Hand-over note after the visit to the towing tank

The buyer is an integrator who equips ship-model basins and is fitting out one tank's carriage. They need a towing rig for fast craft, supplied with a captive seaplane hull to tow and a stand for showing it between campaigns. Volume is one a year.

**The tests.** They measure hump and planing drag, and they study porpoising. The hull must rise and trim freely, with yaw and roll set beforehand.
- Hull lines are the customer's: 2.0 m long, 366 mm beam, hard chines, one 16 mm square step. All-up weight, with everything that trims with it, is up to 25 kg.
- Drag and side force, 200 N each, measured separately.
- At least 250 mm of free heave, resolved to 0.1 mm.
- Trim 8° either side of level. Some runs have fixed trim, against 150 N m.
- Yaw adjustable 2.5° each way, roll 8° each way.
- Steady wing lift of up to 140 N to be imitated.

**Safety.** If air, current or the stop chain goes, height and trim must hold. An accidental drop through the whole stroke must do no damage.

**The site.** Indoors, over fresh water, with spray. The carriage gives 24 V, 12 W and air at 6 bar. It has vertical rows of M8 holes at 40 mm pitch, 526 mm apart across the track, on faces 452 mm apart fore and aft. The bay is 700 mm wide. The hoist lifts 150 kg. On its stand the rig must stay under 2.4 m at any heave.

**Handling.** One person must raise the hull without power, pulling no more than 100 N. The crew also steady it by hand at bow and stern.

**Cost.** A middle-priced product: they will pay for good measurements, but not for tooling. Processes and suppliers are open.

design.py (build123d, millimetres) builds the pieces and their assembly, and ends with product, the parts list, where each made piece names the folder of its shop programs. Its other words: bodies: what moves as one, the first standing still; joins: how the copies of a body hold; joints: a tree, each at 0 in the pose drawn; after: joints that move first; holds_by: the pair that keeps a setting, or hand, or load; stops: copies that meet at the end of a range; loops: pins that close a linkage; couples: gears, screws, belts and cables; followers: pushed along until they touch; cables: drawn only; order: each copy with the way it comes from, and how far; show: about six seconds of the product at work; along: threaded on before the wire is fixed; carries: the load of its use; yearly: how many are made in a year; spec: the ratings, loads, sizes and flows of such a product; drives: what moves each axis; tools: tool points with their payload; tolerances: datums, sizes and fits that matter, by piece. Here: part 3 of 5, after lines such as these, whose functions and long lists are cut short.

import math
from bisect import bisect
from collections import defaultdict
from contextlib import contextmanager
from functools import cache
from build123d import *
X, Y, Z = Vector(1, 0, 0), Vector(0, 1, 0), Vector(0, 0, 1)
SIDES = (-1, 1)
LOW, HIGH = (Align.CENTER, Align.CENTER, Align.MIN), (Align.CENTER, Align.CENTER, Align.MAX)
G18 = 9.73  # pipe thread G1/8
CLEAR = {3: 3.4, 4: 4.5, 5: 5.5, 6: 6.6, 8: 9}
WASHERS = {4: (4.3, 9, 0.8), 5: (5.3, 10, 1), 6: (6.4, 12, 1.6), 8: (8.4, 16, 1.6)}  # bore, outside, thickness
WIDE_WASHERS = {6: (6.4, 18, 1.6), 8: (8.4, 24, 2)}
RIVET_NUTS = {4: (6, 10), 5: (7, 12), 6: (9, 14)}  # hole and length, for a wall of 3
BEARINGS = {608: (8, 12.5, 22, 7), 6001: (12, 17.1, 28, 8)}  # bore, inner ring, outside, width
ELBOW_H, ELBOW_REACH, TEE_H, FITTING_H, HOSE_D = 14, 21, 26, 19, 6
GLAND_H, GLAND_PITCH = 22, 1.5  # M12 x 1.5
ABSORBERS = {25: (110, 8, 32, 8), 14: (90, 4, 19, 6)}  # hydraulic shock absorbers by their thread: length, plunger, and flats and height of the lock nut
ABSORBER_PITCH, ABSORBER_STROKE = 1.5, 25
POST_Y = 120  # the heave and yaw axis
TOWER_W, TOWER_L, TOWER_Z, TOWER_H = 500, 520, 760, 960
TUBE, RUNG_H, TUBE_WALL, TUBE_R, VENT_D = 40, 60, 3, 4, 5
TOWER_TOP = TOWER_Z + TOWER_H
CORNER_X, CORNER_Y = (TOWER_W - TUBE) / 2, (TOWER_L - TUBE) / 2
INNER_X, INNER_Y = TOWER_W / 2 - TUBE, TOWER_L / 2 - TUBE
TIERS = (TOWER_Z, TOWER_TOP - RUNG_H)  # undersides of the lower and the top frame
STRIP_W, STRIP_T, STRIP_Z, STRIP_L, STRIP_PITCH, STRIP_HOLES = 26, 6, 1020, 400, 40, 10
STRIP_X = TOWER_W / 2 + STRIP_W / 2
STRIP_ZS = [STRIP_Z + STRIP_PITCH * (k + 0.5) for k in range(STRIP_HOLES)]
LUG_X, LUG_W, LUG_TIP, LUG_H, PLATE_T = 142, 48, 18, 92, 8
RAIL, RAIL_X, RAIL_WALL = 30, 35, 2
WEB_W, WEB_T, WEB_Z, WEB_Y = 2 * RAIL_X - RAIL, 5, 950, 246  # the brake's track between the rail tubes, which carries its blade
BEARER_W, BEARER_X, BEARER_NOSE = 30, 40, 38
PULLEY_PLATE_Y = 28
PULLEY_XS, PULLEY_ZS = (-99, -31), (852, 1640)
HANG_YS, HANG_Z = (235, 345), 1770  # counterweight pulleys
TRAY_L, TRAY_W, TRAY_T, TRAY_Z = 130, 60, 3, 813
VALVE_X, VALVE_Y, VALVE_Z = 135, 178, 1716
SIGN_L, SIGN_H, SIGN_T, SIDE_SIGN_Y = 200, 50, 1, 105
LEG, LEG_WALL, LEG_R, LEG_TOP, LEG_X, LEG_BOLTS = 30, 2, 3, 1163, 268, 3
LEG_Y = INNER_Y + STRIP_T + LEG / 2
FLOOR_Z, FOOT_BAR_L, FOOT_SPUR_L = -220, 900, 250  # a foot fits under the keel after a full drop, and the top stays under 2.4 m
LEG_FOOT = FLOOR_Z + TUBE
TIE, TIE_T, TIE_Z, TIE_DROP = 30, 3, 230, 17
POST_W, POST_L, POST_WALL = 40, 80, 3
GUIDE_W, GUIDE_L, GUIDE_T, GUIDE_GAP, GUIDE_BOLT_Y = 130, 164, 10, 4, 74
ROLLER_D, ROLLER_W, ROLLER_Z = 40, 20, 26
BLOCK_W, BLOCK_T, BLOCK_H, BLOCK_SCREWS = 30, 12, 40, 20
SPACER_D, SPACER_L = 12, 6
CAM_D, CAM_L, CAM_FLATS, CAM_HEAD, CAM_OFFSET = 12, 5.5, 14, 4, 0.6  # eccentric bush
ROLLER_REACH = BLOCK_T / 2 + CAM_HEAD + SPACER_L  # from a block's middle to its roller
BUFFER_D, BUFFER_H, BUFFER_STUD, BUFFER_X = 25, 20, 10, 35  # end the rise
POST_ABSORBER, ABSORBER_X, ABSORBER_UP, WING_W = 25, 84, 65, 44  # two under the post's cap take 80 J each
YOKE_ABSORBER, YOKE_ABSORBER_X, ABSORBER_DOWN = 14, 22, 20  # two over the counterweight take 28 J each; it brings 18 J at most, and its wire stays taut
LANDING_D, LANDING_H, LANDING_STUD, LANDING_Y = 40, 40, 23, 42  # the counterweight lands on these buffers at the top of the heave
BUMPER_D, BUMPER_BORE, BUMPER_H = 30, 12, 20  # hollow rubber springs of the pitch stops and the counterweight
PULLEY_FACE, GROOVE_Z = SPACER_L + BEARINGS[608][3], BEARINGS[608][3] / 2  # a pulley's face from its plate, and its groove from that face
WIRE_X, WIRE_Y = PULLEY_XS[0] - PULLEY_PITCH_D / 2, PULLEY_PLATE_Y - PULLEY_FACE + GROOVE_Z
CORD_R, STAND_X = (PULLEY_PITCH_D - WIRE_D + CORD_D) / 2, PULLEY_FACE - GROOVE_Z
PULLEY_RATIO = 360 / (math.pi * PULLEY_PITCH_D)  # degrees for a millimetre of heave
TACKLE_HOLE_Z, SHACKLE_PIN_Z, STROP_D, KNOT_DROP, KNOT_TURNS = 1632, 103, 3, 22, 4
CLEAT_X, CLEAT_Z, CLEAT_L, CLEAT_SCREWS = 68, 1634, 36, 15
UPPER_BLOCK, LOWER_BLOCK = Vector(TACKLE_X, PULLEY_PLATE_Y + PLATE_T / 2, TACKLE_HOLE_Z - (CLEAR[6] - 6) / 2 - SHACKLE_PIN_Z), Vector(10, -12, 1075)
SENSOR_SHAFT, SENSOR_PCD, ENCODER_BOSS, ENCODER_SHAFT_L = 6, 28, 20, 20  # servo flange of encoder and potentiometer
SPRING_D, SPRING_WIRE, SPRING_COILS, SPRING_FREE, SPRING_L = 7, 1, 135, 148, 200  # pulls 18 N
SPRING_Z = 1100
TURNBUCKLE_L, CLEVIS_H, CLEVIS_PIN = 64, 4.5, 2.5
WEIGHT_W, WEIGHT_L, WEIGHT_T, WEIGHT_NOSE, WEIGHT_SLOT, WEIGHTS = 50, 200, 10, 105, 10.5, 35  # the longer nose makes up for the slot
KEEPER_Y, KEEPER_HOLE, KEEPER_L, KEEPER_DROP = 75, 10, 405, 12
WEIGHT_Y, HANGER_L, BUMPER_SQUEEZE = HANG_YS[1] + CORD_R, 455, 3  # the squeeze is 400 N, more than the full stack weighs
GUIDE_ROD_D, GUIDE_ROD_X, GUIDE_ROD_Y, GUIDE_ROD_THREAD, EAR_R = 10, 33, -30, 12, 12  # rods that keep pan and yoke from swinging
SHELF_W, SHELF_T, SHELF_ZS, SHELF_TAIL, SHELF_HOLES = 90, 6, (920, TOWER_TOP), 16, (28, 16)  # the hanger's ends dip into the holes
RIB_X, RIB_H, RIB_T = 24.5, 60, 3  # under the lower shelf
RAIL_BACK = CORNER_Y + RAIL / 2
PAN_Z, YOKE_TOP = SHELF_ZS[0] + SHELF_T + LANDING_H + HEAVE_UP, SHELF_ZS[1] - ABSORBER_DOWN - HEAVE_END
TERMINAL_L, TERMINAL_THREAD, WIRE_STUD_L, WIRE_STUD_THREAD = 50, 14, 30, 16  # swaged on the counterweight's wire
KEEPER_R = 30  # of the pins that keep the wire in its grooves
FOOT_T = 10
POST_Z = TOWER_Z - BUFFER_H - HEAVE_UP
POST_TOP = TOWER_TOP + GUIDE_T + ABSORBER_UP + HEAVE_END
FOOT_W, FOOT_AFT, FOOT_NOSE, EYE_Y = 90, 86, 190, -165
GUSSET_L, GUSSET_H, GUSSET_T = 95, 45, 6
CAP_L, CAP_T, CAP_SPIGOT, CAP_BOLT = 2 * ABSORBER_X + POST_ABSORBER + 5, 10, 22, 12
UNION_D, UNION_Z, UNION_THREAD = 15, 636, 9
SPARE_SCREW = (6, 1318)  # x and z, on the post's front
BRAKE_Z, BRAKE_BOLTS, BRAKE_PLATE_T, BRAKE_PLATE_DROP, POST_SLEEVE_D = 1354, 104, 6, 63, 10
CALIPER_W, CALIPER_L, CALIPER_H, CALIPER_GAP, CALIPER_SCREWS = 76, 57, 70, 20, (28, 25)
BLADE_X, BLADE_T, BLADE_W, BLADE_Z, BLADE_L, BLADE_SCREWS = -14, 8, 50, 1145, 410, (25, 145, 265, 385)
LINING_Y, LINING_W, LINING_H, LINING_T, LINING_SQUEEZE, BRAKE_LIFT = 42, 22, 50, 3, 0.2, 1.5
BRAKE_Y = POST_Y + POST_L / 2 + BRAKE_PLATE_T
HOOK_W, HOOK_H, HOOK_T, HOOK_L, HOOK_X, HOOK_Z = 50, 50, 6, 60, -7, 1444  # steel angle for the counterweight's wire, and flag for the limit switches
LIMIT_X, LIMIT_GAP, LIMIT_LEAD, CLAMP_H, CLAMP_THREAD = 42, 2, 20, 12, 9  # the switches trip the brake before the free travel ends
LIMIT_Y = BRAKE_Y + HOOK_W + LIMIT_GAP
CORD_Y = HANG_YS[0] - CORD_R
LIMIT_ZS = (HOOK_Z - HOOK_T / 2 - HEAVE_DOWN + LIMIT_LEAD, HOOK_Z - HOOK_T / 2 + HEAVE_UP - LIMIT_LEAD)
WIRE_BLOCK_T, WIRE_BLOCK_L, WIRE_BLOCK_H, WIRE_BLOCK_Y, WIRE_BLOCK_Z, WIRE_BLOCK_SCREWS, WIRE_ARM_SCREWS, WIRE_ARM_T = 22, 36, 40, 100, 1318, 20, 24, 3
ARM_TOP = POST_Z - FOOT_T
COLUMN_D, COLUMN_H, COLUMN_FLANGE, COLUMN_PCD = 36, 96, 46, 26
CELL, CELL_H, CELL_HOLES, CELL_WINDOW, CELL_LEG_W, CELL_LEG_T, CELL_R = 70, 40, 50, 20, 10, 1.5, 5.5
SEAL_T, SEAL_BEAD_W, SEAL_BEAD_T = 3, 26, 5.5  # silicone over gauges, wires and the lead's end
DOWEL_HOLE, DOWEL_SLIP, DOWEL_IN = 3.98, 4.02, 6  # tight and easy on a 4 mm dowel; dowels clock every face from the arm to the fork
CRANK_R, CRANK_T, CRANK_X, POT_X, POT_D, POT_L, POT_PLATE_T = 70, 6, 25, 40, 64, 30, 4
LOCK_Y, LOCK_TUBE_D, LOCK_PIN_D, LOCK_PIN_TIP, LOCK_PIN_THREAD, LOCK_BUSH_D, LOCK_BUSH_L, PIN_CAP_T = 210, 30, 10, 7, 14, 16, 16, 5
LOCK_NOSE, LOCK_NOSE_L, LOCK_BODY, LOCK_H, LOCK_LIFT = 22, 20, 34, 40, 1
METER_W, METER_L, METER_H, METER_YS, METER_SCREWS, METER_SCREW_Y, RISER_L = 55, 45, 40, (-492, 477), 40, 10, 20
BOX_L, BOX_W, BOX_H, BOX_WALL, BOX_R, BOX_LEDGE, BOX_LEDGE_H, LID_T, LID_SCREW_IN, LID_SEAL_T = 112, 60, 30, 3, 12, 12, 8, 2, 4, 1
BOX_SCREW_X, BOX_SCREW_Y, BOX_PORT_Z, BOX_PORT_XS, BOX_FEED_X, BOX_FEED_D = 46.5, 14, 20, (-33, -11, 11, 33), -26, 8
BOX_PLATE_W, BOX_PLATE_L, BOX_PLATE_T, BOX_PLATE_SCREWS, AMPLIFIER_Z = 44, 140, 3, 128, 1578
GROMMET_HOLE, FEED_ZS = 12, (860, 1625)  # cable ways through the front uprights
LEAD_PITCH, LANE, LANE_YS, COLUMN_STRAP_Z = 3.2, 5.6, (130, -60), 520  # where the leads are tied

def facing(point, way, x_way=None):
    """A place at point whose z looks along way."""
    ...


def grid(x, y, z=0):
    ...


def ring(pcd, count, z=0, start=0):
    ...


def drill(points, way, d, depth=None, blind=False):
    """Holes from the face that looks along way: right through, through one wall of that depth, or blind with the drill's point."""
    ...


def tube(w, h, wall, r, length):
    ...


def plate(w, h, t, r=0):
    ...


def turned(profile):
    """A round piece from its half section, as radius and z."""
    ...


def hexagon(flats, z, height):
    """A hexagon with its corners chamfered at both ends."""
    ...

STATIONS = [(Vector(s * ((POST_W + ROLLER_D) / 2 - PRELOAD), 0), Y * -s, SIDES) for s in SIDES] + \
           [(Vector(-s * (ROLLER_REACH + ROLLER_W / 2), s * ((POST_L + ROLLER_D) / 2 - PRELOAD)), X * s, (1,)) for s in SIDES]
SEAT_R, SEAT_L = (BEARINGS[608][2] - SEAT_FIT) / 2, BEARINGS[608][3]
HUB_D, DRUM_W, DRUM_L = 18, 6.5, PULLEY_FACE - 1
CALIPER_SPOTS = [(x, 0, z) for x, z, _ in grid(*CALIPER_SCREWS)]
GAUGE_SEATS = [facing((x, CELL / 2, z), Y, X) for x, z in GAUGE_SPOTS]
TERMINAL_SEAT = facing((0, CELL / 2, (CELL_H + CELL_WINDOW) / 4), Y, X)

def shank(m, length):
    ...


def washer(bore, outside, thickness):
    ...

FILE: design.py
def make_wire_stud():
    """Swaged on the wire, which leaves toward +z; its shoulder lies on z = 0."""
    with BuildPart() as stud:
        add(turned([*shank(5, WIRE_STUD_THREAD), (2.5, 0), (2.8, 0), (2.8, WIRE_STUD_L), (0, WIRE_STUD_L)]))
        add(hexagon(8, 0, 4))
    return stud.part


def make_wire_terminal():
    """Swaged on the wire, and tapped for the counterweight's hanger."""
    with BuildPart() as terminal:
        add(turned([(0, 0), (5.5, 0), (5.5, 20), (2.8, 24), (2.8, TERMINAL_L), (0, TERMINAL_L)]))
        drill([(0, 0, 0)], -Z, 8, TERMINAL_THREAD + 2)
    return terminal.part


def make_tee_nut():
    """Its flange lies on the wood at z = 0."""
    return turned([(4, -9.5), (4.9, -9.5), (4.9, 0), (11, 0), (11, 1.5), (4, 1.5)])


def make_rivet_nut(m):
    d, length = RIVET_NUTS[m]
    return turned([(m / 2 + 0.1, 0), (d / 2, 0), (d / 2, -length), (m / 2, -length), (m / 2, -TUBE_WALL), (m / 2 + 0.1, -TUBE_WALL)])


def make_wire_clamp():
    """Its shoulder lies on z = 0; two grub screws in the head pinch the wire."""
    with BuildPart() as clamp:
        add(turned([*shank(4, CLAMP_THREAD), (2, 0), (4, 0), (4, CLAMP_H), (0, CLAMP_H)]))
        Hole(0.8)
        drill([(4, 0, z) for z in (CLAMP_H / 4, 3 * CLAMP_H / 4)], X, 1.5, 1.5)
    return clamp.part


def make_cleat():
    """A jam cleat, with its toothed groove along x."""
    with BuildPart() as cleat:
        add(plate(CLEAT_L, CLEAT_SCREWS + 7, 3, 3))
        Box(CLEAT_L, 8, 12, align=LOW)
        with Locations((0, 0, 4)):
            Box(CLEAT_L, FALL_D + 0.1, 12, align=LOW, mode=Mode.SUBTRACT)
        drill([(0, s * CLEAT_SCREWS / 2, 3) for s in SIDES], Z, CLEAR[3])
    return cleat.part


def make_cable_bush():
    """Its flange lies on the floor of a box, and it lines the way into the upright."""
    r, length = BOX_FEED_D / 2, BOX_WALL + BOX_PLATE_T + TUBE_WALL
    return turned([(r - 0.5, 1), (r + 1, 1), (r + 1, 0), (r, 0), (r, 0.5 - length), (r - 0.5, -length), (r - 1, -length), (r - 1, 0.5)])


def buffer(d, h, m, stud):
    return turned([*shank(m, stud), (m / 2, 0), (d / 2, 0), (d / 2, h - 1), (d / 2 - 1, h), (0, h)])


def make_buffer():
    return buffer(BUFFER_D, BUFFER_H, 6, BUFFER_STUD)


def make_landing_buffer():
    return buffer(LANDING_D, LANDING_H, 8, LANDING_STUD)


def make_bumper():
    return washer(BUMPER_BORE, BUMPER_D, BUMPER_H)


def tube_plug(size, wall, radius):
    ribs = size - 2 * wall + 0.08
    with BuildPart() as plug:
        add(plate(size, size, 3, radius))
        with Locations((0, 0, -14)):
            add(tube(ribs, ribs, 2, radius - wall + 0.04, 14))
    return plug.part


def make_upright_plug():
    return tube_plug(TUBE, TUBE_WALL, TUBE_R)


def make_leg_plug():
    return tube_plug(LEG, LEG_WALL, LEG_R)


def make_grommet():
    r = GROMMET_HOLE / 2
    return turned([(4, 2), (7, 2), (8, 0), (r, 0), (r, -3), (7, -3), (r, -5), (4, -5)])


def make_gland():
    with BuildPart() as gland:
        add(turned([(0, -8), (6, -8), (6, 5.5), (7.4, 5.5), (7.4, 17), (6, GLAND_H), (0, GLAND_H)]))
        add(hexagon(15, 0, 3.5))
        Hole(3.3)
    return gland.part


def make_plug():
    """An M12 cable plug; the cable leaves at z = 0."""
    return turned([(0, -12), (3.2, -12), (3.2, 0), (5, 0), (6.5, -12), (6.5, -32), (7.5, -32), (7.5, -45), (6, -45), (6, -53), (4.4, -53), (4.4, -45), (0, -45)])


def strap(w, h):
    with BuildPart() as part:
        with BuildSketch():
            RectangleRounded(w + 2.4, h + 2.4, TUBE_R + 1.2)
            RectangleRounded(w, h, TUBE_R, mode=Mode.SUBTRACT)
        extrude(amount=1.8, both=True)
    return part.part


def make_cable_strap():
    """A cable tie round an upright and the regulator behind it."""
    return strap(TUBE, TUBE + REGULATOR_T)


def make_beam_strap():
    """A cable tie round a side beam and the leads along it."""
    return strap(TUBE + LANE, RUNG_H)


def make_bearer_strap():
    """A cable tie round a bearer and the hose under it."""
    return strap(BEARER_W, RUNG_H + HOSE_D)


def round_strap(r, w, h):
    """A cable tie round a cylinder and something, w by h, that lies on its +y side."""
    with BuildPart() as part:
        with BuildSketch():
            for grow, mode in ((1, Mode.ADD), (0, Mode.SUBTRACT)):
                Circle(r + grow, mode=mode)
                Rectangle(w + 2 * grow, r + h + grow, align=(Align.CENTER, Align.MIN), mode=mode)
        extrude(amount=1.8, both=True)
    return part.part


def make_switch_strap():
    return round_strap(LOCK_BARREL / 2, REED, REED)


def make_column_strap():
    return round_strap(COLUMN_D / 2, 4 * LEAD_PITCH, LEAD_PITCH)


# ================================================================ bought units
VALVE_HOLES, VALVE_W, VALVE_T, VALVE_OUTLETS = (8, 9), 27, 18, 9.5
BRAKE_VALVE_PORTS, LOCK_VALVE_PORTS = ((-VALVE_OUTLETS, VALVE_OUTLETS), (-16, 16)), ((0,), (-16,))  # outlets and exhausts
REGULATOR_T, REGULATOR_H, REGULATOR_REACH = 16, 44, 42
LOCK_BARREL, LOCK_BARREL_L, LOCK_JAW_D, LOCK_JAW_L, LOCK_PORT, REED = 22, 62, 12, 24, (0, -LOCK_BODY / 2, FOOT_T + 5), 7
LOCK_JAW = facing((0, 0, LOCK_H / 2), Y, X)
REED_SEAT = LOCK_JAW * Pos(0, 0, LOCK_BARREL_L - 22) * Rot(0, 0, 180)  # on top of the lock's barrel

BOOST_PORT, RELEASE_PORT = facing((-CALIPER_W / 2, 12, 8), -X, -Y), facing((24, 38, -CALIPER_H / 2), -Z, X)
JAW_FACE, JAW_T = BLADE_T / 2 - LINING_SQUEEZE + LINING_T, 11
SHEAVE_R, SHEAVE_Y, SHACKLE_R, SHACKLE_Z, FALL_D = 11, 4.5, 8, 46, 2.5
SHACKLE, EYE_BOLT_TOP = Z * (SHACKLE_Z + SHACKLE_R), 27
CAM_CLEAT = Vector(SHEAVE_R + 7, -SHEAVE_Y, -30)  # on the upper block, under its last sheave
# The strop's eyes: the middle and the radius of what each goes round.
LOWER_STROP = ((Vector(0, POST_Y + EYE_Y, POST_Z + EYE_BOLT_TOP), 2.5), (LOWER_BLOCK - SHACKLE, 2))


def make_elbow():
    """A push-in elbow: the thread points to -z, the tube comes from +x."""
    with BuildPart() as elbow:
        add(turned([(0, -6), (G18 / 2, -6), (G18 / 2, 0), (6.3, 0), (6.3, ELBOW_H + 4), (4, ELBOW_H + 6.4), (0, ELBOW_H + 6.4)]))
        add(hexagon(13, 0, 5))
        with Locations(facing((0, 0, ELBOW_H), X)):
            Cylinder(5.9, ELBOW_REACH, align=LOW)
        drill([(0, 0, -6)], -Z, 4.2, ELBOW_H + 7)
        drill([(ELBOW_REACH, 0, ELBOW_H)], X, 4, ELBOW_REACH)
        drill([(ELBOW_REACH, 0, ELBOW_H)], X, HOSE_D + 0.2, 17)
    return elbow.part


def make_fitting():
    with BuildPart() as fitting:
        add(turned([(0, -6), (G18 / 2, -6), (G18 / 2, 0), (5.9, 0), (5.9, 16.5), (5, 16.5), (5, FITTING_H), (0, FITTING_H)]))
        add(hexagon(13, 0, 5))
        Hole(2.25)
        drill([(0, 0, FITTING_H)], Z, HOSE_D + 0.2, 17)
    return fitting.part


def make_silencer():
    with BuildPart() as silencer:
        add(turned([(0, -6), (G18 / 2, -6), (G18 / 2, 0), (5.5, 0), (5.5, 4), (4, 16), (0, 16)]))
        add(hexagon(12, 0, 4))
        drill([(0, 0, -6)], -Z, 5, 18)
    return silencer.part


def make_air_tee():
    """The thread points to -z, the tubes come along x."""
    with BuildPart() as tee:
        add(turned([(0, -6), (G18 / 2, -6), (G18 / 2, 0), (5.5, 0), (5.5, TEE_H), (0, TEE_H)]))
        add(hexagon(13, 0, 5))
        with Locations((0, 0, TEE_H)):
            Cylinder(6, 2 * ELBOW_REACH, rotation=(0, 90, 0))
        drill([(ELBOW_REACH, 0, TEE_H)], X, HOSE_D + 0.2)
        drill([(0, 0, -6)], -Z, 4.2, TEE_H + 6)
    return tee.part


def make_regulator():
    """A pressure regulator with two push-in ends along x; its flat back is z = 0."""
    with BuildPart() as regulator:
        with BuildSketch(Plane.XZ.offset(-REGULATOR_H)):
            RectangleRounded(TUBE, REGULATOR_T, TUBE_R, align=(Align.CENTER, Align.MIN))
        extrude(amount=REGULATOR_H + 10)
        with Locations((0, 0, REGULATOR_T / 2)):
            Cylinder(6, 2 * REGULATOR_REACH, rotation=(0, 90, 0))
        drill([(REGULATOR_REACH, 0, REGULATOR_T / 2)], X, HOSE_D + 0.2)
        drill([(0, REGULATOR_H, REGULATOR_T / 2)], Y, G18, 8)
        drill([(0, REGULATOR_H, REGULATOR_T / 2)], Y, 3, REGULATOR_H)
    return regulator.part


def make_pressure_gauge():
    """Its thread points to -z, its dial looks along -y."""
    with BuildPart() as gauge:
        add(turned([(0, -6), (G18 / 2, -6), (G18 / 2, 0), (5, 0), (5, 10), (0, 10)]))
        add(hexagon(12, 0, 5))
        with Locations(facing((0, REGULATOR_T / 2, 37), -Y)):
            add(turned([(0, 0), (30, 0), (30, 18), (31.5, 18), (31.5, 24), (28, 24), (28, 22), (0, 22)]))
    return gauge.part


def make_air_coupling():
    """The tube enters at z = 0."""
    return turned([(3.1, 0), (5, 0), (6, -2), (6, -18), (3.6, -18), (3.6, -30), (2, -30), (2, -14), (3.1, -14)])


def solenoid_valve(outlets, exhausts):
    """Lying on z = 0: outlets at +y, supply and exhausts at -y, the coil at +x."""
    with BuildPart() as valve:
        with Locations((3.5, 0, 0)):
            Box(77, VALVE_W, VALVE_T, align=LOW)
        with Locations((55, 0, 0)):
            Box(26, 26, VALVE_T, align=LOW)
        with Locations((55, 24, 0)):
            Box(20, 24, VALVE_T - 2, align=LOW)
        drill([(x, VALVE_W / 2, VALVE_T / 2) for x in outlets], Y, G18, 8)
        drill([(x, -VALVE_W / 2, VALVE_T / 2) for x in (0, *exhausts)], -Y, G18, 8)
        drill([(s * VALVE_HOLES[0], -VALVE_HOLES[1], VALVE_T) for s in SIDES], Z, 3.3)
    return valve.part


def make_brake_valve():
    return solenoid_valve(*BRAKE_VALVE_PORTS)


def make_lock_valve():
    return solenoid_valve(*LOCK_VALVE_PORTS)


def make_brake_caliper():
    """Its back lies on y = 0; springs, piston and wedges are inside."""
    with BuildPart() as body:
        with Locations(facing((0, 0, 0), Y, X)):
            add(plate(CALIPER_W, CALIPER_H, CALIPER_L, 4))
        with Locations((0, WEB_Y - BLADE_W - BRAKE_Y - 4, 0)):
            Box(CALIPER_GAP, CALIPER_L, CALIPER_H, align=(Align.CENTER, Align.MIN, Align.CENTER), mode=Mode.SUBTRACT)
        with Locations((0, LINING_Y, 0)):
            Box(2 * (JAW_FACE + JAW_T + BRAKE_LIFT), LINING_W + 0.1, LINING_H + 0.1, mode=Mode.SUBTRACT)
        drill(CALIPER_SPOTS, -Y, 6, 13)
        for port in (BOOST_PORT, RELEASE_PORT):
            drill([port.position], port.z_axis.direction, G18, 8)
    return body.part


def brake_slab(face, thickness):
    with BuildPart() as part:
        with Locations((face + thickness / 2, LINING_Y, 0)):
            Box(thickness, LINING_W, LINING_H)
    return part.part


def make_brake_jaw():
    return brake_slab(JAW_FACE, JAW_T)


def make_brake_lining():
    return brake_slab(JAW_FACE - LINING_T, LINING_T)


def make_rod_lock():
    """Its shoulder lies on z = 0 with the nose down; spring and piston are in the barrel at +y."""
    with BuildPart() as body:
        add(plate(LOCK_BODY, LOCK_BODY, LOCK_H, 2))
        Cylinder(LOCK_NOSE / 2, LOCK_NOSE_L, align=HIGH)
        with Locations(LOCK_JAW):
            Cylinder(LOCK_BARREL / 2, LOCK_BARREL_L, align=LOW)
            Cylinder(LOCK_JAW_D / 2 + 0.05, LOCK_JAW_L + LOCK_LIFT, align=LOW, mode=Mode.SUBTRACT)
        Hole(LOCK_PIN_D / 2 + 0.1)
        drill([LOCK_PORT], -Y, G18, 7)
    return body.part


def make_lock_jaw():
    """In the frame of the rod lock, shut on its pin."""
    with BuildPart() as jaw:
        with Locations(LOCK_JAW * Pos(0, 0, 2)):
            Cylinder(LOCK_JAW_D / 2, LOCK_JAW_L - 2, align=LOW)
        Cylinder(LOCK_PIN_D / 2 - 0.04, LOCK_H, align=LOW, mode=Mode.SUBTRACT)
    return jaw.part


def make_absorber(m):
    """Threaded all along. Its nose, the hard stop, lies on z = 0; oil and return spring are inside."""
    length, rod = ABSORBERS[m][:2]
    neck, bore, deep = rod / 2 + 0.03, rod / 2 + 2, -ABSORBER_STROKE - 13
    return turned([*shank(m, length), (m / 2, -0.6), (m / 2 - 0.6, 0), (neck, 0), (neck, -8), (bore, -8), (bore, deep), (0, deep)])


def make_plunger(m):
    """In the frame of its shock absorber, fully out."""
    r = ABSORBERS[m][1] / 2
    return turned([(0, -12), (r + 1.97, -12), (r + 1.97, -8), (r, -8), (r, ABSORBER_STROKE - 0.3), (r - 0.3, ABSORBER_STROKE), (0, ABSORBER_STROKE)])


def make_absorber_nut(m):
    flats, height = ABSORBERS[m][2:]
    with BuildPart() as nut:
        add(hexagon(flats, 0, height))
        Hole(m / 2)
    return nut.part


def make_reed_switch():
    """It lies on the rod lock's barrel, whose axis is z."""
    with BuildPart() as switch:
        with Locations((0, LOCK_BARREL / 2 + REED / 2, 0)):
            Box(REED, REED, 24)
    return switch.part


def make_limit_switch():
    """An M8 inductive switch, its face on z = 0."""
    return turned([(0, 0), (4, 0), (4, 45), (2.5, 52), (0, 52)])


def rotary_sensor(d, length):
    """Its servo flange lies on z = 0, with the shaft toward +z."""
    with BuildPart() as body:
        add(turned([(0, -length), (d / 2 - 1.5, -length), (d / 2, 1.5 - length), (d / 2, 0), (SENSOR_SHAFT / 2 + 0.05, 0), (SENSOR_SHAFT / 2 + 0.05, -12), (0, -12)]))
        drill(ring(SENSOR_PCD, 3), Z, 3, 10)
    return body.part


def make_encoder():
    with BuildPart() as body:
        add(rotary_sensor(38, 35))
        add(washer(SENSOR_SHAFT + 0.1, ENCODER_BOSS, 5))
    return body.part


def make_potentiometer():
    with BuildPart() as body:
        add(rotary_sensor(POT_D, POT_L))
        with Locations((0, -20, -POT_L), (0, 18, -POT_L)):  # cable outlet and zero screw
            Cylinder(5, 14, align=HIGH)
    return body.part


def sensor_shaft(length, flat_way):
    with BuildPart() as shaft:
        add(turned([(0, -11.9), (SENSOR_SHAFT / 2 - 0.01, -11.9), (SENSOR_SHAFT / 2 - 0.01, length), (0, length)]))
        with Locations(facing(flat_way * (SENSOR_SHAFT / 2 - 0.5) + Z * length, flat_way)):
            Box(22, 22, 2, align=LOW, mode=Mode.SUBTRACT)
    return shaft.part


def make_encoder_shaft():
    return sensor_shaft(ENCODER_SHAFT_L, X)


def make_potentiometer_shaft():
    return sensor_shaft(POT_X + POT_PLATE_T - CRANK_X, -Y)


def make_accelerometer():
    """Its socket looks toward -y."""
    with BuildPart() as body:
        add(plate(METER_W, METER_L, METER_H, 2))
        with Locations((0, -METER_L / 2, 0.6 * METER_H)):
            Box(28, 10, 9, mode=Mode.SUBTRACT)
            Box(20, 10, 3, align=(Align.CENTER, Align.MIN, Align.CENTER))
        with Locations((0, 0, METER_H)):
            Box(METER_W - 12, METER_L - 12, 1, mode=Mode.SUBTRACT)
        drill([(s * METER_SCREWS / 2, METER_SCREW_Y, 0) for s in SIDES], -Z, 4, 12)
    return body.part


def make_inclinometer():
    return turned([(0, 10), (2, 10), (2, 0), (14, 0), (14, 24), (13, 25), (3, 25), (3, 29), (4.5, 30), (4.5, 39), (0, 39)])


def make_strain_gauge():
    return plate(5, 7, 0.3)


def make_solder_terminal():
    return plate(16, 6, 1.5)


def make_gauge_seal():
    """In the frame of a load cell. It covers the two gauged legs and the top slab, and leaves the window free."""
    with BuildPart() as seal:
        with BuildSketch(Plane.XZ.offset(-CELL / 2)):
            with Locations((0, (CELL_H - CELL_WINDOW) / 4)):
                Rectangle(CELL, (CELL_H + CELL_WINDOW) / 2 - 1)
            RectangleRounded(CELL - 2 * CELL_LEG_W, CELL_WINDOW, CELL_R, mode=Mode.SUBTRACT)
        extrude(amount=SEAL_T, dir=Y)
        with Locations(TERMINAL_SEAT):
            add(plate(SEAL_BEAD_W, (CELL_H - CELL_WINDOW) / 2 - 1, SEAL_BEAD_T, 3))
            add(make_solder_terminal(), mode=Mode.SUBTRACT)
        with Locations(*GAUGE_SEATS):
            add(make_strain_gauge(), mode=Mode.SUBTRACT)
    return seal.part


def make_turnbuckle():
    """The clevis for the spring's hook stands on z = -4."""
    clevis, foot = SPRING_D / 2 - SPRING_WIRE, -TURNBUCKLE_L
    with BuildPart() as part:
        add(turned([(0, foot), (1.5, foot), (1.5, foot + 6), (3.5, foot + 6), (3.5, -28), (1.5, -28), (1.5, -22), (5, -22), (5, -7), (11, -7), (11, -4), (clevis, -4), (clevis, CLEVIS_H), (0, CLEVIS_H)]))
        with Locations((0, 0, -2)):
            Box(SPRING_D, SPRING_WIRE + 0.2, CLEVIS_H + 2, align=LOW, mode=Mode.SUBTRACT)
        with Locations((0, 0, (SPRING_WIRE + CLEVIS_PIN) / 2)):
            Cylinder(CLEVIS_PIN / 2, 2 * SPRING_WIRE, rotation=(90, 0, 0))
    return part.part


def strop(eyes):
    """A rope along z from the origin, with an eye at each end in the plane x = 0: the lower is spliced, the upper knotted."""
    (start, low), (end, high) = eyes
    length = (end - start).length
    with BuildPart() as rope:
        for z, inside in ((0, low), (length, high)):
            with Locations((0, 0, z)):
                Torus(inside + STROP_D / 2, STROP_D / 2, rotation=(0, 90, 0))
        with Locations((0, 0, low + STROP_D / 2)):
            Cylinder(STROP_D / 2 - 0.1, length - low - high - STROP_D, align=LOW)
        with Locations(*((0, 0, length - KNOT_DROP - k * (STROP_D + 0.2)) for k in range(KNOT_TURNS))):
            Torus(STROP_D - 0.4, STROP_D / 2)
    return rope.part


def make_lower_strop():
    return strop(LOWER_STROP)


def make_tackle_block():
    """A double block with its sheaves about the origin and its swivel shackle toward +z."""
    with BuildPart() as block:
        Cylinder(SHEAVE_R, 4 * SHEAVE_Y, rotation=(90, 0, 0))
        with Locations(*[(0, 2 * k * SHEAVE_Y, 0) for k in (-1, 0, 1)]):
            Cylinder(SHEAVE_R + 3, 2, rotation=(90, 0, 0))
            Box(6, 2, SHEAVE_R + 5, align=LOW)
        with Locations((0, 0, SHEAVE_R + 4)):
            Box(10, 4 * SHEAVE_Y + 2, 3, align=LOW)
            Cone(4.5, 3.5, SHACKLE_Z - SHACKLE_R - SHEAVE_R - 4, align=LOW)
        with Locations((0, 0, SHACKLE_Z)):
            Torus(SHACKLE_R, 2, rotation=(90, 0, 0))
    return block.part


BOW_R, BOW_T = 9, 6  # of the upper block's long shackle


def make_cleat_block():
    """The upper block, with a cam cleat for the hauling part and a long shackle that straddles the pulley bar."""
    bend = SHACKLE_Z + SHACKLE_R - 1.8 - BOW_T / 2 + BOW_R
    with BuildPart() as block:
        with Locations((0, 0, bend)):
            Torus(BOW_R, BOW_T / 2, rotation=(0, 90, 0))
        split(bisect_by=Plane.XY.offset(bend), keep=Keep.BOTTOM)
        for s in SIDES:
            with Locations((0, s * BOW_R, bend)):
                Cylinder(BOW_T / 2 - 0.1, SHACKLE_PIN_Z - bend, align=LOW)
            with Locations((0, s * BOW_R, SHACKLE_PIN_Z)):
                Cylinder(6.5, BOW_T, rotation=(90, 0, 0))
        drill([(0, 0, SHACKLE_PIN_Z)], -Y, 6, 2 * BOW_R)
        drill([(0, 0, SHACKLE_PIN_Z)], Y, 6.2, 2 * BOW_R)
        add(make_tackle_block())
        with Locations((CAM_CLEAT.X / 2, 0, CAM_CLEAT.Z / 2)):
            Box(12, 1.8, CAM_CLEAT.length, rotation=(0, math.degrees(math.atan(CAM_CLEAT.X / CAM_CLEAT.Z)), 0))
        with Locations((CAM_CLEAT.X, 0, CAM_CLEAT.Z)):
            Box(22, 2, 12)
        with Locations(*[CAM_CLEAT + X * (s * (5 + FALL_D / 2)) for s in SIDES]):
            Cylinder(5, 8, rotation=(90, 0, 0))
    return block.part


def make_shackle_pin():
    return turned([*shank(6, 2 * BOW_R + BOW_T), (3, 0), (4.5, 0), (4.5, 5), (3.5, 6), (0, 6)])


# ================================================================ layout: where each copy stands, what it moves with, and when it goes in
places, bodies, joins, joints, couples, followers, order = defaultdict(list), defaultdict(list), [], [], [], [], []
benches = [order]  # the steps being written: the product's, or those of a group that is built aside


def at(frame, points, way):
    return [frame * facing(p, way) for p in points]


def out(where):
    return where.z_axis.direction


def numbers(vector):
    return [round(v, 4) + 0 for v in vector]


def place(body, name, where):
    places[name].append(where)
    bodies[body].append(f"{name}-{len(places[name])}")
    return bodies[body][-1]


def step(copies, way, travel, **words):
    """way is a direction, or a list of moves from the place outward."""
    move = {"path": [numbers(v) for v in way]} if isinstance(way, list) else {"from": numbers(way), "travel": travel}
    move = move if benches[-1] and not words else {}
    benches[-1].append({"put": copies, **move, **words})


def put(body, name, wheres, way=1, travel=20, **words):
    """Copies of a piece, each coming from a direction, or along its own z (way 1) or against it (way -1)."""
    wheres = wheres if isinstance(wheres, list) else [wheres]
    copies = [place(body, name, where) for where in wheres]
    by_way = defaultdict(list)
    for copy, where in zip(copies, wheres):
        by_way[tuple(numbers(way if isinstance(way, Vector) else out(where) * way))].append(copy)
    for direction, together in by_way.items():
        step(together, direction, travel, **words)
    return copies


def unit(*parts, way, travel=20):
    """A bought unit that moves: its parts, each as body, name and place, go in together."""
    copies = [place(*part) for part in parts]
    step(copies, way, travel)
    return copies


def join(how, copies, others):
    joins.extend([copy, other, how] for copy in copies for other in others)


@contextmanager
def aside(name, way, travel):
    benches.append([])
    yield
    steps = benches.pop()
    order.append({"group": name, "steps": steps})
    step(["@" + name], way, travel)


def screw(body, kind, m, length, wheres, washer=None, nut=None, grip=0, clear=1):
    """Screws into the faces at wheres. The washer lies under the head, or under the nut, which stands grip further on. Without a lock nut, they go in with threadlocker."""
    wheres = wheres if isinstance(wheres, list) else [wheres]
    lift = Pos(0, 0, {"Washer": WASHERS, "Wide washer": WIDE_WASHERS}[washer][m][2] if washer else 0)
    backs = [where * Pos(0, 0, -grip) * Rot(180, 0, 0) for where in wheres]
    if washer and not nut:
        put(body, f"{washer} M{m}", wheres, travel=5)
    copies = put(body, f"{kind} M{m}x{length}", wheres if nut else [where * lift for where in wheres], travel=length + clear)
    if nut:
        if washer:
            put(body, f"{washer} M{m}", backs, travel=length - grip + 1)
        put(body, f"{nut} M{m}", [back * lift for back in backs], travel=length - grip + 1)
    return copies


def rivet_nuts(body, m, wheres, wall):
    join("crimp", put(body, f"Rivet nut M{m}", wheres, travel=RIVET_NUTS[m][1] + 1), wall)


def dowels(wheres, tight, proud=10 - DOWEL_IN):
    """Pressed into the faces at wheres."""
    join("press", put("arm", "Dowel 4x10", [where * Pos(0, 0, proud - 10) for where in wheres], travel=11), tight)


def hinge(name, on, point, axis, **words):
    joints.append({"name": name, "type": "hinge", "on": on, "moves": name, "at": numbers(point), "axis": numbers(axis), **words})


def hang(body, name, where):
    """A piece that hangs on the end of a cable, and swings and twists with it."""
    put(body, name, where, -Y)
    hinge(body, "frame", where.position, Z, slack=True)


def bearing(size, inner_body, outer_body, where, way, seat):
    _, outer = unit((inner_body, f"Inner ring {size}", where), (outer_body, f"Outer ring {size}", where), way=way, travel=BEARINGS[size][3] + 1)
    join("press", [outer], seat)


CAP, SUNK, HEX = "Cap screw", "Countersunk screw", "Hexagon bolt"
WORLD = Location()


def lay_tower():
    """Steel is MAG welded all round, and painted after."""
    uprights = {}
    for sy, name in zip(SIDES, ("Front upright", "Rear upright")):
        for sx in SIDES:
            uprights[sx, sy] = [place("frame", name, Pos(sx * CORNER_X, sy * CORNER_Y, TOWER_Z))]
    step([copy for pair in uprights.values() for copy in pair], Z, 0)
    cross, side, bearers = {}, {}, {}
    for z, way, names in zip(TIERS, (-Z, Z), (("Lower bearer", "Notched bearer"), ("Upper bearer", "Upper bearer"))):
        for s in SIDES:
            cross[z, s] = put("frame", "Cross beam", facing((-INNER_X, s * CORNER_Y, z + RUNG_H / 2), X, Y), way, RUNG_H + 1)
            side[z, s] = put("frame", "Side beam", facing((s * CORNER_X, INNER_Y, z + RUNG_H / 2), -Y, X), way, RUNG_H + 1)
            join("weld", cross[z, s], uprights[-1, s] + uprights[1, s])
            join("weld", side[z, s], uprights[s, -1] + uprights[s, 1])
        bearers[z] = [put("frame", name, facing((s * BEARER_X, INNER_Y, z + RUNG_H / 2), -Y, X), way, RUNG_H + 1)[0] for s, name in zip(SIDES, names)]
        join("weld", bearers[z], cross[z, 1])
    low, top = TIERS
    rails = [put("frame", name, Pos(s * RAIL_X, CORNER_Y, low + RUNG_H), Y, TUBE)[0] for s, name in zip(SIDES, ("Rail tube", "Switch rail tube"))]
    join("weld", rails, cross[low, 1] + cross[top, 1])
    join("weld", put("frame", "Brake track", Pos(0, WEB_Y + WEB_T / 2, WEB_Z), Y), rails)
    lower_shelf = put("frame", "Lower shelf", Pos(0, WEIGHT_Y, SHELF_ZS[0]), Y)
    join("weld", lower_shelf, rails)
    for s, rail in zip(SIDES, rails):
        join("weld", put("frame", "Shelf rib", facing((s * RIB_X - RIB_T / 2, RAIL_BACK, SHELF_ZS[0]), X, Y), Y), [rail, *lower_shelf])
    upper_shelf = put("frame", "Upper shelf", Pos(0, WEIGHT_Y, SHELF_ZS[1]), Z)
    join("weld", upper_shelf, cross[top, 1])
    for (sx, sy), upright in uprights.items():
        strip = facing((sx * STRIP_X, sy * (INNER_Y + STRIP_T / 2) + sx * STRIP_T / 2, STRIP_Z), Y * -sx, X * sx)
        join("weld", put("frame", "Height strip", strip, X * sx), upright)
        join("weld", put("frame", "Lug", facing((sx * LUG_X, sy * CORNER_Y + sx * PLATE_T / 2, TOWER_Z), Y * -sx, X * sx), -Z), cross[low, sy])
    join("weld", put("frame", "Pulley web", facing((0, PULLEY_PLATE_Y + PLATE_T, low + RUNG_H), -Y, X), Z), bearers[low])
    join("weld", put("frame", "Pulley bar", facing((0, PULLEY_PLATE_Y + PLATE_T, top), -Y, X), -Z), bearers[top] + side[top, -1] + side[top, 1])
    join("weld", put("frame", "Pulley stand", facing((STAND_X, 0, SHELF_ZS[1] + SHELF_T), X, Y), Z), upper_shelf)
    join("weld", put("frame", "Box tray", Pos(0, TRAY_W / 2 - INNER_Y, TRAY_Z), Y), cross[low, -1])
    join("weld", put("frame", "Valve tray", [Pos(s * VALVE_X, INNER_Y - TRAY_W / 2, VALVE_Z - TRAY_T) for s in SIDES], -Y), cross[top, 1])
    join("glue", put("frame", "Name plate", facing((0, -TOWER_L / 2, low + RUNG_H / 2), -Y, X)), cross[low, -1])
    join("glue", put("frame", "Name plate", facing((TOWER_W / 2, SIDE_SIGN_Y, top + RUNG_H / 2), X, Y)), side[top, 1])
    for (sx, sy), upright in uprights.items():
        join("press", put("frame", "Upright plug", Pos(sx * CORNER_X, sy * CORNER_Y, TOWER_TOP)), upright)
        if sy < 0:
            join("snap", put("frame", "Grommet", at(WORLD, [(sx * CORNER_X, -INNER_Y, z) for z in FEED_ZS], Y)), upright)


def bolt_leg(length, behind, faces):
    """Bolts through a leg's sleeves, from its outer face, and through the plate behind it."""
    thick = WASHERS[8][2]
    put("frame", "Leg sleeve", [face * Pos(0, 0, -LEG) for face in faces], travel=LEG + 1)
    put("frame", "Washer M8", faces, travel=5)
    screw("frame", HEX, 8, length, [face * Pos(0, 0, thick) for face in faces], "Washer", "Nut", thick + LEG + behind)


def lay_stand():
    for sy in SIDES:
        with aside(f"{'front' if sy < 0 else 'rear'} legs", Y * sy, 60):
            middle = FLOOR_Z + TUBE / 2
            bar = put("frame", "Foot bar", facing((-FOOT_BAR_L / 2, sy * LEG_Y, middle), X, Y))
            for sx in SIDES:
                leg = put("frame", "Leg", facing((sx * LEG_X, sy * LEG_Y, LEG_FOOT), Z, X * sx))
                join("weld", leg, bar)
                root = facing((sx * LEG_X, sy * (LEG_Y + TUBE / 2), middle), Y * sy, X)
                spur = put("frame", "Foot spur", root)
                join("weld", spur, bar)
                join("press", put("frame", "Upright plug", root * Pos(0, 0, FOOT_SPUR_L)), spur)
                join("press", put("frame", "Upright plug", facing((sx * FOOT_BAR_L / 2, sy * LEG_Y, middle), X * sx, Y)), bar)
                join("press", put("frame", "Leg plug", Pos(sx * LEG_X, sy * LEG_Y, LEG_TOP)), leg)
        bolt_leg(50, STRIP_T, at(WORLD, [(sx * STRIP_X, sy * (LEG_Y + LEG / 2), z) for sx in SIDES for z in STRIP_ZS[:LEG_BOLTS]], Y * sy))
    for s in SIDES:
        put("frame", "Tie", facing((s * (LEG_X - LEG / 2), -s * (LEG_Y + LEG / 2), TIE_Z), Y * s, -Z), X * -s)
        bolt_leg(45, TIE_T, at(WORLD, [(s * (LEG_X + LEG / 2), sy * LEG_Y, TIE_Z - TIE_DROP) for sy in SIDES], X * s))


def lay_guide(name, z, top=False):
    """One tier of six rollers, on the bearers of the frame whose underside is at z."""
    base = Vector(0, POST_Y, z + RUNG_H)
    with aside(name, Z, 30):
        put("frame", "Top guide plate" if top else "Guide plate", Pos(base))
        for spot, way, sides in STATIONS:
            foot = base + spot + Z * GUIDE_T
            axle = foot + Z * ROLLER_Z
            put("frame", "Roller block", facing(foot - way * BLOCK_T / 2, way, Z.cross(way)), Z)
            screw("frame", SUNK, 5, 20, at(Pos(base), [spot + way.cross(Z) * (s * BLOCK_SCREWS / 2) for s in SIDES], -Z))
            put("frame", "Eccentric bush", [facing(axle + way * (s * BLOCK_T / 2) - Z * CAM_OFFSET, way * s, Z) for s in SIDES], travel=CAM_L + 1)
            for s in sides:
                roller, where = f"roller {len(places['Roller']) + 1}", facing(axle + way * (s * ROLLER_REACH), way * s, way.cross(Z))
                put("frame", "Bearing spacer", where * Pos(0, 0, -SPACER_L), Z)
                with aside(roller, Z, ROLLER_D):
                    wheel = put(roller, "Roller", where)
                    bearing(608, "frame", roller, where, way * -s, wheel)
                    put("frame", "Bearing spacer", where * Pos(0, 0, SEAT_L))
                    bearing(608, "frame", roller, where * Pos(0, 0, ROLLER_W - SEAT_L), way * s, wheel)
                hinge(roller, "frame", where.position, way)
                couples.append({"follows": roller, "drive": "heave", "between": [wheel[0], "Post-1"], "friction": True})
            reach = ROLLER_REACH + ROLLER_W
            length, grip = (80, 2 * reach) if len(sides) > 1 else (55, reach + BLOCK_T / 2 + CAM_HEAD)
            screw("frame", HEX, 8, length, facing(axle + way * reach, way), nut="Nut", grip=grip)
    screw("frame", CAP, 6, 80, at(Pos(base), grid(BEARER_X, GUIDE_BOLT_Y, GUIDE_T), Z), "Washer", "Lock nut", GUIDE_T + RUNG_H, 2 * BLOCK_H)


def lay_absorber(m, face, proud, striker):
    """Screwed down through a plate until its nose stands proud of face, and locked there by its nut."""
    name, nose = f"plunger {len(followers) + 1}", face * Pos(0, 0, proud)
    _, plunger = unit(("frame", f"Absorber M{m}", nose), (name, f"Plunger M{m}", nose), way=Z, travel=ABSORBERS[m][0])
    put("frame", f"Absorber nut M{m}", face, travel=proud + ABSORBER_STROKE + 1)
    joints.append({"name": name, "type": "slide", "on": "frame", "moves": name, "at": numbers(nose.position), "axis": numbers(-out(nose)), "range": [0, ABSORBER_STROKE]})
    followers.append({"joint": name, "between": [plunger, striker], "toward": -1})


def lay_pulley(where):
    """An idler on its bearing; where is the face of its plate. Its shoulder lies behind the bearing, so it can't run off."""
    name, face = f"pulley {len(places['Pulley']) + 1}", where * Pos(0, 0, PULLEY_FACE)
    put("frame", "Bearing spacer", where, travel=5)
    with aside(name, out(where), 15):
        wheel = put(name, "Pulley", face * Rot(180, 0, 0))
        bearing(608, "frame", name, where * Pos(0, 0, SPACER_L), out(where), wheel)
    screw("frame", CAP, 8, 25, face, nut="Thin nut", grip=PULLEY_FACE + PLATE_T)  # tapped into the plate, and locked behind it
    hinge(name, "frame", (face * Pos(0, 0, -GROOVE_Z)).position, out(where))


CALIPER = Pos(BLADE_X, BRAKE_Y, BRAKE_Z)
BRAKE_JAWS = {"left jaw": -1, "right jaw": 1}
LOCK = Pos(0, POST_Y + LOCK_Y, ARM_TOP)


def lay_post():
    front, rear = POST_Y - POST_L / 2, POST_Y + POST_L / 2
    put("frame", "Brake blade", Pos(BLADE_X, WEB_Y - BLADE_W / 2, BLADE_Z), -Y)
    screw("frame", CAP, 4, 12, at(Pos(BLADE_X, WEB_Y + WEB_T, BLADE_Z), [(0, 0, z) for z in BLADE_SCREWS], Y))
    with aside("brake", -Y, 40):
        put("post", "Brake plate", CALIPER * facing((0, -BRAKE_PLATE_T, 0), Y, -X))
        jaws = [(body, name, CALIPER * Rot(0, 90 - 90 * s, 0)) for body, s in BRAKE_JAWS.items() for name in ("Brake jaw", "Brake lining")]
        _, *parts = unit(("post", "Brake caliper", CALIPER), *jaws, way=Y)
        joins.extend([lining, jaw, "glue"] for jaw, lining in zip(parts[::2], parts[1::2]))
        screw("post", SUNK, 6, 16, at(CALIPER * Pos(0, -BRAKE_PLATE_T, 0), CALIPER_SPOTS, -Y))
        put("post", "Elbow", [CALIPER * BOOST_PORT, CALIPER * RELEASE_PORT], travel=7)
    for s, bearer in zip(SIDES, ("Lower bearer-1", "Notched bearer-1")):
        under = facing((s * BUFFER_X, POST_Y, TOWER_Z), -Z)
        rivet_nuts("frame", 6, under, [bearer])
        put("frame", "Buffer", under, travel=BUFFER_STUD + 1)
    with aside("post", -Z, POST_TOP - TOWER_Z + BUFFER_H + 5):
        foot = put("post", "Post foot", Pos(0, POST_Y, ARM_TOP))
        post = put("post", "Post", Pos(0, POST_Y, POST_Z))
        join("weld", post, foot)  # TIG
        join("weld", put("post", "Gusset", facing((GUSSET_T / 2, front, POST_Z), -X, -Y), Z), post + foot)
        join("glue", put("post", "Air union", facing((0, front, UNION_Z), Y), -1, POST_L + 1), post)
        put("post", "Eye bolt", Pos(0, POST_Y + EYE_Y, POST_Z), travel=10)
        put("post", "Elbow", [facing((0, front, UNION_Z), -Y, X), facing((0, rear, UNION_Z), Y, -Z)], travel=7)
    for s in SIDES:
        lay_absorber(POST_ABSORBER, Pos(s * ABSORBER_X, POST_Y, TOWER_TOP + GUIDE_T), ABSORBER_UP, "Post cap-1")
    put("post", "Post cap", facing((0, POST_Y, POST_TOP + CAP_T), -Z, X), Z, CAP_SPIGOT + 5)
    screw("post", CAP, 4, 6, facing((SPARE_SCREW[0], front, SPARE_SCREW[1]), -Y))
    screw("post", CAP, 6, 90, facing((0, front, POST_TOP - CAP_BOLT), -Y), nut="Lock nut", grip=POST_L)
    with aside("cord angle", X, HOOK_L):
        put("post", "Cord angle", facing((HOOK_L + HOOK_X, BRAKE_Y, HOOK_Z), -X, Y))
        put("post", "Wire stud", Pos(0, CORD_Y, HOOK_Z), travel=WIRE_STUD_THREAD + 1)
        put("post", "Lock nut M5", facing((0, CORD_Y, HOOK_Z - HOOK_T), -Z), travel=WIRE_STUD_THREAD)
    for s, extra in zip(SIDES, (0, HOOK_T)):
        face = facing((0, front, BRAKE_Z + s * BRAKE_BOLTS / 2), -Y)
        put("post", "Post sleeve", face * Pos(0, 0, POST_WALL - POST_L), travel=POST_L)
        screw("post", CAP, 6, 100, face, nut="Lock nut", grip=POST_L + BRAKE_PLATE_T + extra)
    block = facing((-POST_W / 2, WIRE_BLOCK_Y, WIRE_BLOCK_Z + WIRE_BLOCK_H / 2), -X, -Y)
    arm = Pos(-(POST_W + WIRE_BLOCK_T) / 2, WIRE_BLOCK_Y, WIRE_BLOCK_Z - WIRE_ARM_T)
    spots = at(block, [(0, s * WIRE_BLOCK_SCREWS / 2) for s in SIDES], Z)
    rivet_nuts("post", 5, spots, post)
    with aside("wire arm", -X, 20):
        put("post", "Wire block", block)
        put("post", "Wire arm", arm, -1)
        put("post", "Wire clamp", Pos(WIRE_X, WIRE_Y, WIRE_BLOCK_Z), travel=CLAMP_THREAD + 1)
        put("post", "Nut M4", facing((WIRE_X, WIRE_Y, WIRE_BLOCK_Z - WIRE_ARM_T), -Z), travel=CLAMP_THREAD)
        screw("post", CAP, 4, 10, at(arm, [(0, s * WIRE_ARM_SCREWS / 2) for s in SIDES], -Z))
    screw("post", CAP, 5, 35, [spot * Pos(0, 0, WIRE_BLOCK_T) for spot in spots])
    for z in LIMIT_ZS:
        face = facing((LIMIT_X, CORNER_Y - RAIL / 2, z), Y, Z)
        put("frame", "Limit switch", facing((LIMIT_X, LIMIT_Y, z), Y), travel=40)
        put("frame", "Switch nut", [face * Rot(180, 0, 0), face * Pos(0, 0, RAIL)], travel=25)

def lay_lines():
    """The encoder's wire, the counterweight and the hoisting tackle."""
    (left, right), (low, high) = PULLEY_XS, PULLEY_ZS
    for x, z in ((left, low), (right, low), (right, high)):
        lay_pulley(facing((x, PULLEY_PLATE_Y, z), -Y))
    for y in HANG_YS:
        lay_pulley(facing((STAND_X, y, HANG_Z), -X))
    flange = facing((left, PULLEY_PLATE_Y + PLATE_T, high), -Y, X)
    drum = flange * Pos(0, 0, PLATE_T + PULLEY_FACE) * Rot(180, 0, 0)
    unit(("frame", "Encoder", flange), ("encoder", "Encoder shaft", flange), way=Y, travel=35)
    screw("frame", SUNK, 3, 16, at(flange, ring(SENSOR_PCD, 3, PLATE_T), Z))
    put("encoder", "Encoder pulley", drum, -1)
    put("encoder", "Set screw M3x6", drum * facing((SENSOR_SHAFT / 2 + 5.5, 0, (DRUM_W + DRUM_L) / 2), X), travel=7)
    hinge("encoder", "frame", flange.position, -Y)
    couples.append({"follows": "encoder", "drive": "heave", "ratio": -PULLEY_RATIO, "cable": True})  # the wire turns it by friction, over a quarter turn
    seat = Pos(WIRE_X, WIRE_Y, SPRING_Z)
    turnbuckle = put("wire spring", "Turnbuckle", seat, -Y)
    join("linked", put("wire spring", "Wire spring", seat, in_place="opened"), turnbuckle)
    hinge("wire spring", "post", seat.position + Z * SPRING_L, Z, slack=True)  # spring and turnbuckle close the wire's loop, and go up and down with it
    screw("frame", CAP, 5, 25, at(WORLD, [(STAND_X + PLATE_T, y, HANG_Z + KEEPER_R) for y in HANG_YS], X))
    seats = [Pos(0, WEIGHT_Y + s * LANDING_Y, SHELF_ZS[0]) for s in SIDES]
    put("frame", "Landing buffer", [seat * Pos(0, 0, SHELF_T) for seat in seats], travel=LANDING_STUD + 1)
    put("frame", "Lock nut M8", [seat * Rot(180, 0, 0) for seat in seats], travel=LANDING_STUD)
    for s in SIDES:
        lay_absorber(YOKE_ABSORBER, facing((s * YOKE_ABSORBER_X, WEIGHT_Y, SHELF_ZS[1]), -Z, X), ABSORBER_DOWN, "Weight yoke-1")
    pan, yoke, keeper = Pos(0, WEIGHT_Y, PAN_Z), Pos(0, WEIGHT_Y, YOKE_TOP), Pos(0, KEEPER_Y, 0)
    under, stack, rubber = pan * Rot(180, 0, 0), pan * Pos(0, 0, (WEIGHTS + 1) * WEIGHT_T), BUMPER_H - BUMPER_SQUEEZE
    with aside("counterweight", Y, WEIGHT_L):
        put("counterweight", "Weight pan", pan)
        put("counterweight", f"Stud M8x{HANGER_L}", yoke * Pos(0, 0, TERMINAL_THREAD), -1, HANGER_L)
        put("counterweight", "Bumper", under, travel=2 * BUMPER_H)  # the pan rides on squeezed rubber, which softens a snatch of the wire
        put("counterweight", "Wide washer M8", under * Pos(0, 0, rubber), travel=BUMPER_H)
        put("counterweight", "Lock nut M8", under * Pos(0, 0, rubber + WIDE_WASHERS[8][2]), travel=BUMPER_H)
        for k in range(WEIGHTS):
            put("counterweight", "Counterweight", pan * Pos(0, 0, (k + 1) * WEIGHT_T), Y, WEIGHT_NOSE + 10)
        put("counterweight", "Wide washer M8", stack, travel=HANGER_L)
        put("counterweight", "Lock nut M8", stack * Pos(0, 0, WIDE_WASHERS[8][2]), travel=HANGER_L)
        put("counterweight", f"Stud M8x{KEEPER_L}", keeper * pan * Pos(0, 0, KEEPER_L - KEEPER_DROP), travel=KEEPER_L)
        put("counterweight", "Lock nut M8", keeper * under, travel=KEEPER_DROP + 1)
        put("counterweight", "Wide washer M8", keeper * stack, travel=KEEPER_L)
        put("counterweight", "Nut M8", keeper * stack * Pos(0, 0, WIDE_WASHERS[8][2]), travel=KEEPER_L)
        put("counterweight", "Thin nut M8", yoke * Pos(0, 0, -WEIGHT_T - 4), travel=WEIGHT_T + TERMINAL_THREAD + 5)
        put("counterweight", "Weight yoke", yoke * Pos(0, 0, -WEIGHT_T), travel=WEIGHT_T + TERMINAL_THREAD + 1)
        put("counterweight", "Wire terminal", yoke, travel=TERMINAL_THREAD + 1)
    feet = [Pos(s * GUIDE_ROD_X, WEIGHT_Y + GUIDE_ROD_Y, SHELF_ZS[0]) for s in SIDES]
    put("frame", "Guide rod", [foot * Pos(0, 0, SHELF_T) for foot in feet], travel=SHELF_ZS[1] - SHELF_ZS[0] + 1)
    screw("frame", CAP, 6, 16, [foot * Rot(180, 0, 0) for foot in feet])
    cleat = facing((CLEAT_X, PULLEY_PLATE_Y + PLATE_T, CLEAT_Z), Y, X)
    put("frame", "Cleat", cleat)
    screw("frame", CAP, 3, 10, at(cleat, [(0, s * CLEAT_SCREWS / 2, 3) for s in SIDES], Z))
    put("upper block", "Cleat block", Pos(UPPER_BLOCK), -Z, 30)
    put("upper block", "Shackle pin", Pos(UPPER_BLOCK) * facing((0, -BOW_R - BOW_T / 2, SHACKLE_PIN_Z), -Y), travel=2 * BOW_R + BOW_T + 1)
    hinge("upper block", "frame", UPPER_BLOCK + Z * SHACKLE_PIN_Z, Y, slack=True)
    (low, _), (high, _) = LOWER_STROP
    block = put("post", "Tackle block", Pos(LOWER_BLOCK) * Rot(180, 0, 0), -Y)
    join("linked", put("post", "Lower strop", facing(low, high - low, Y.cross(high - low)), in_place="tied"), block + ["Eye bolt-1"])
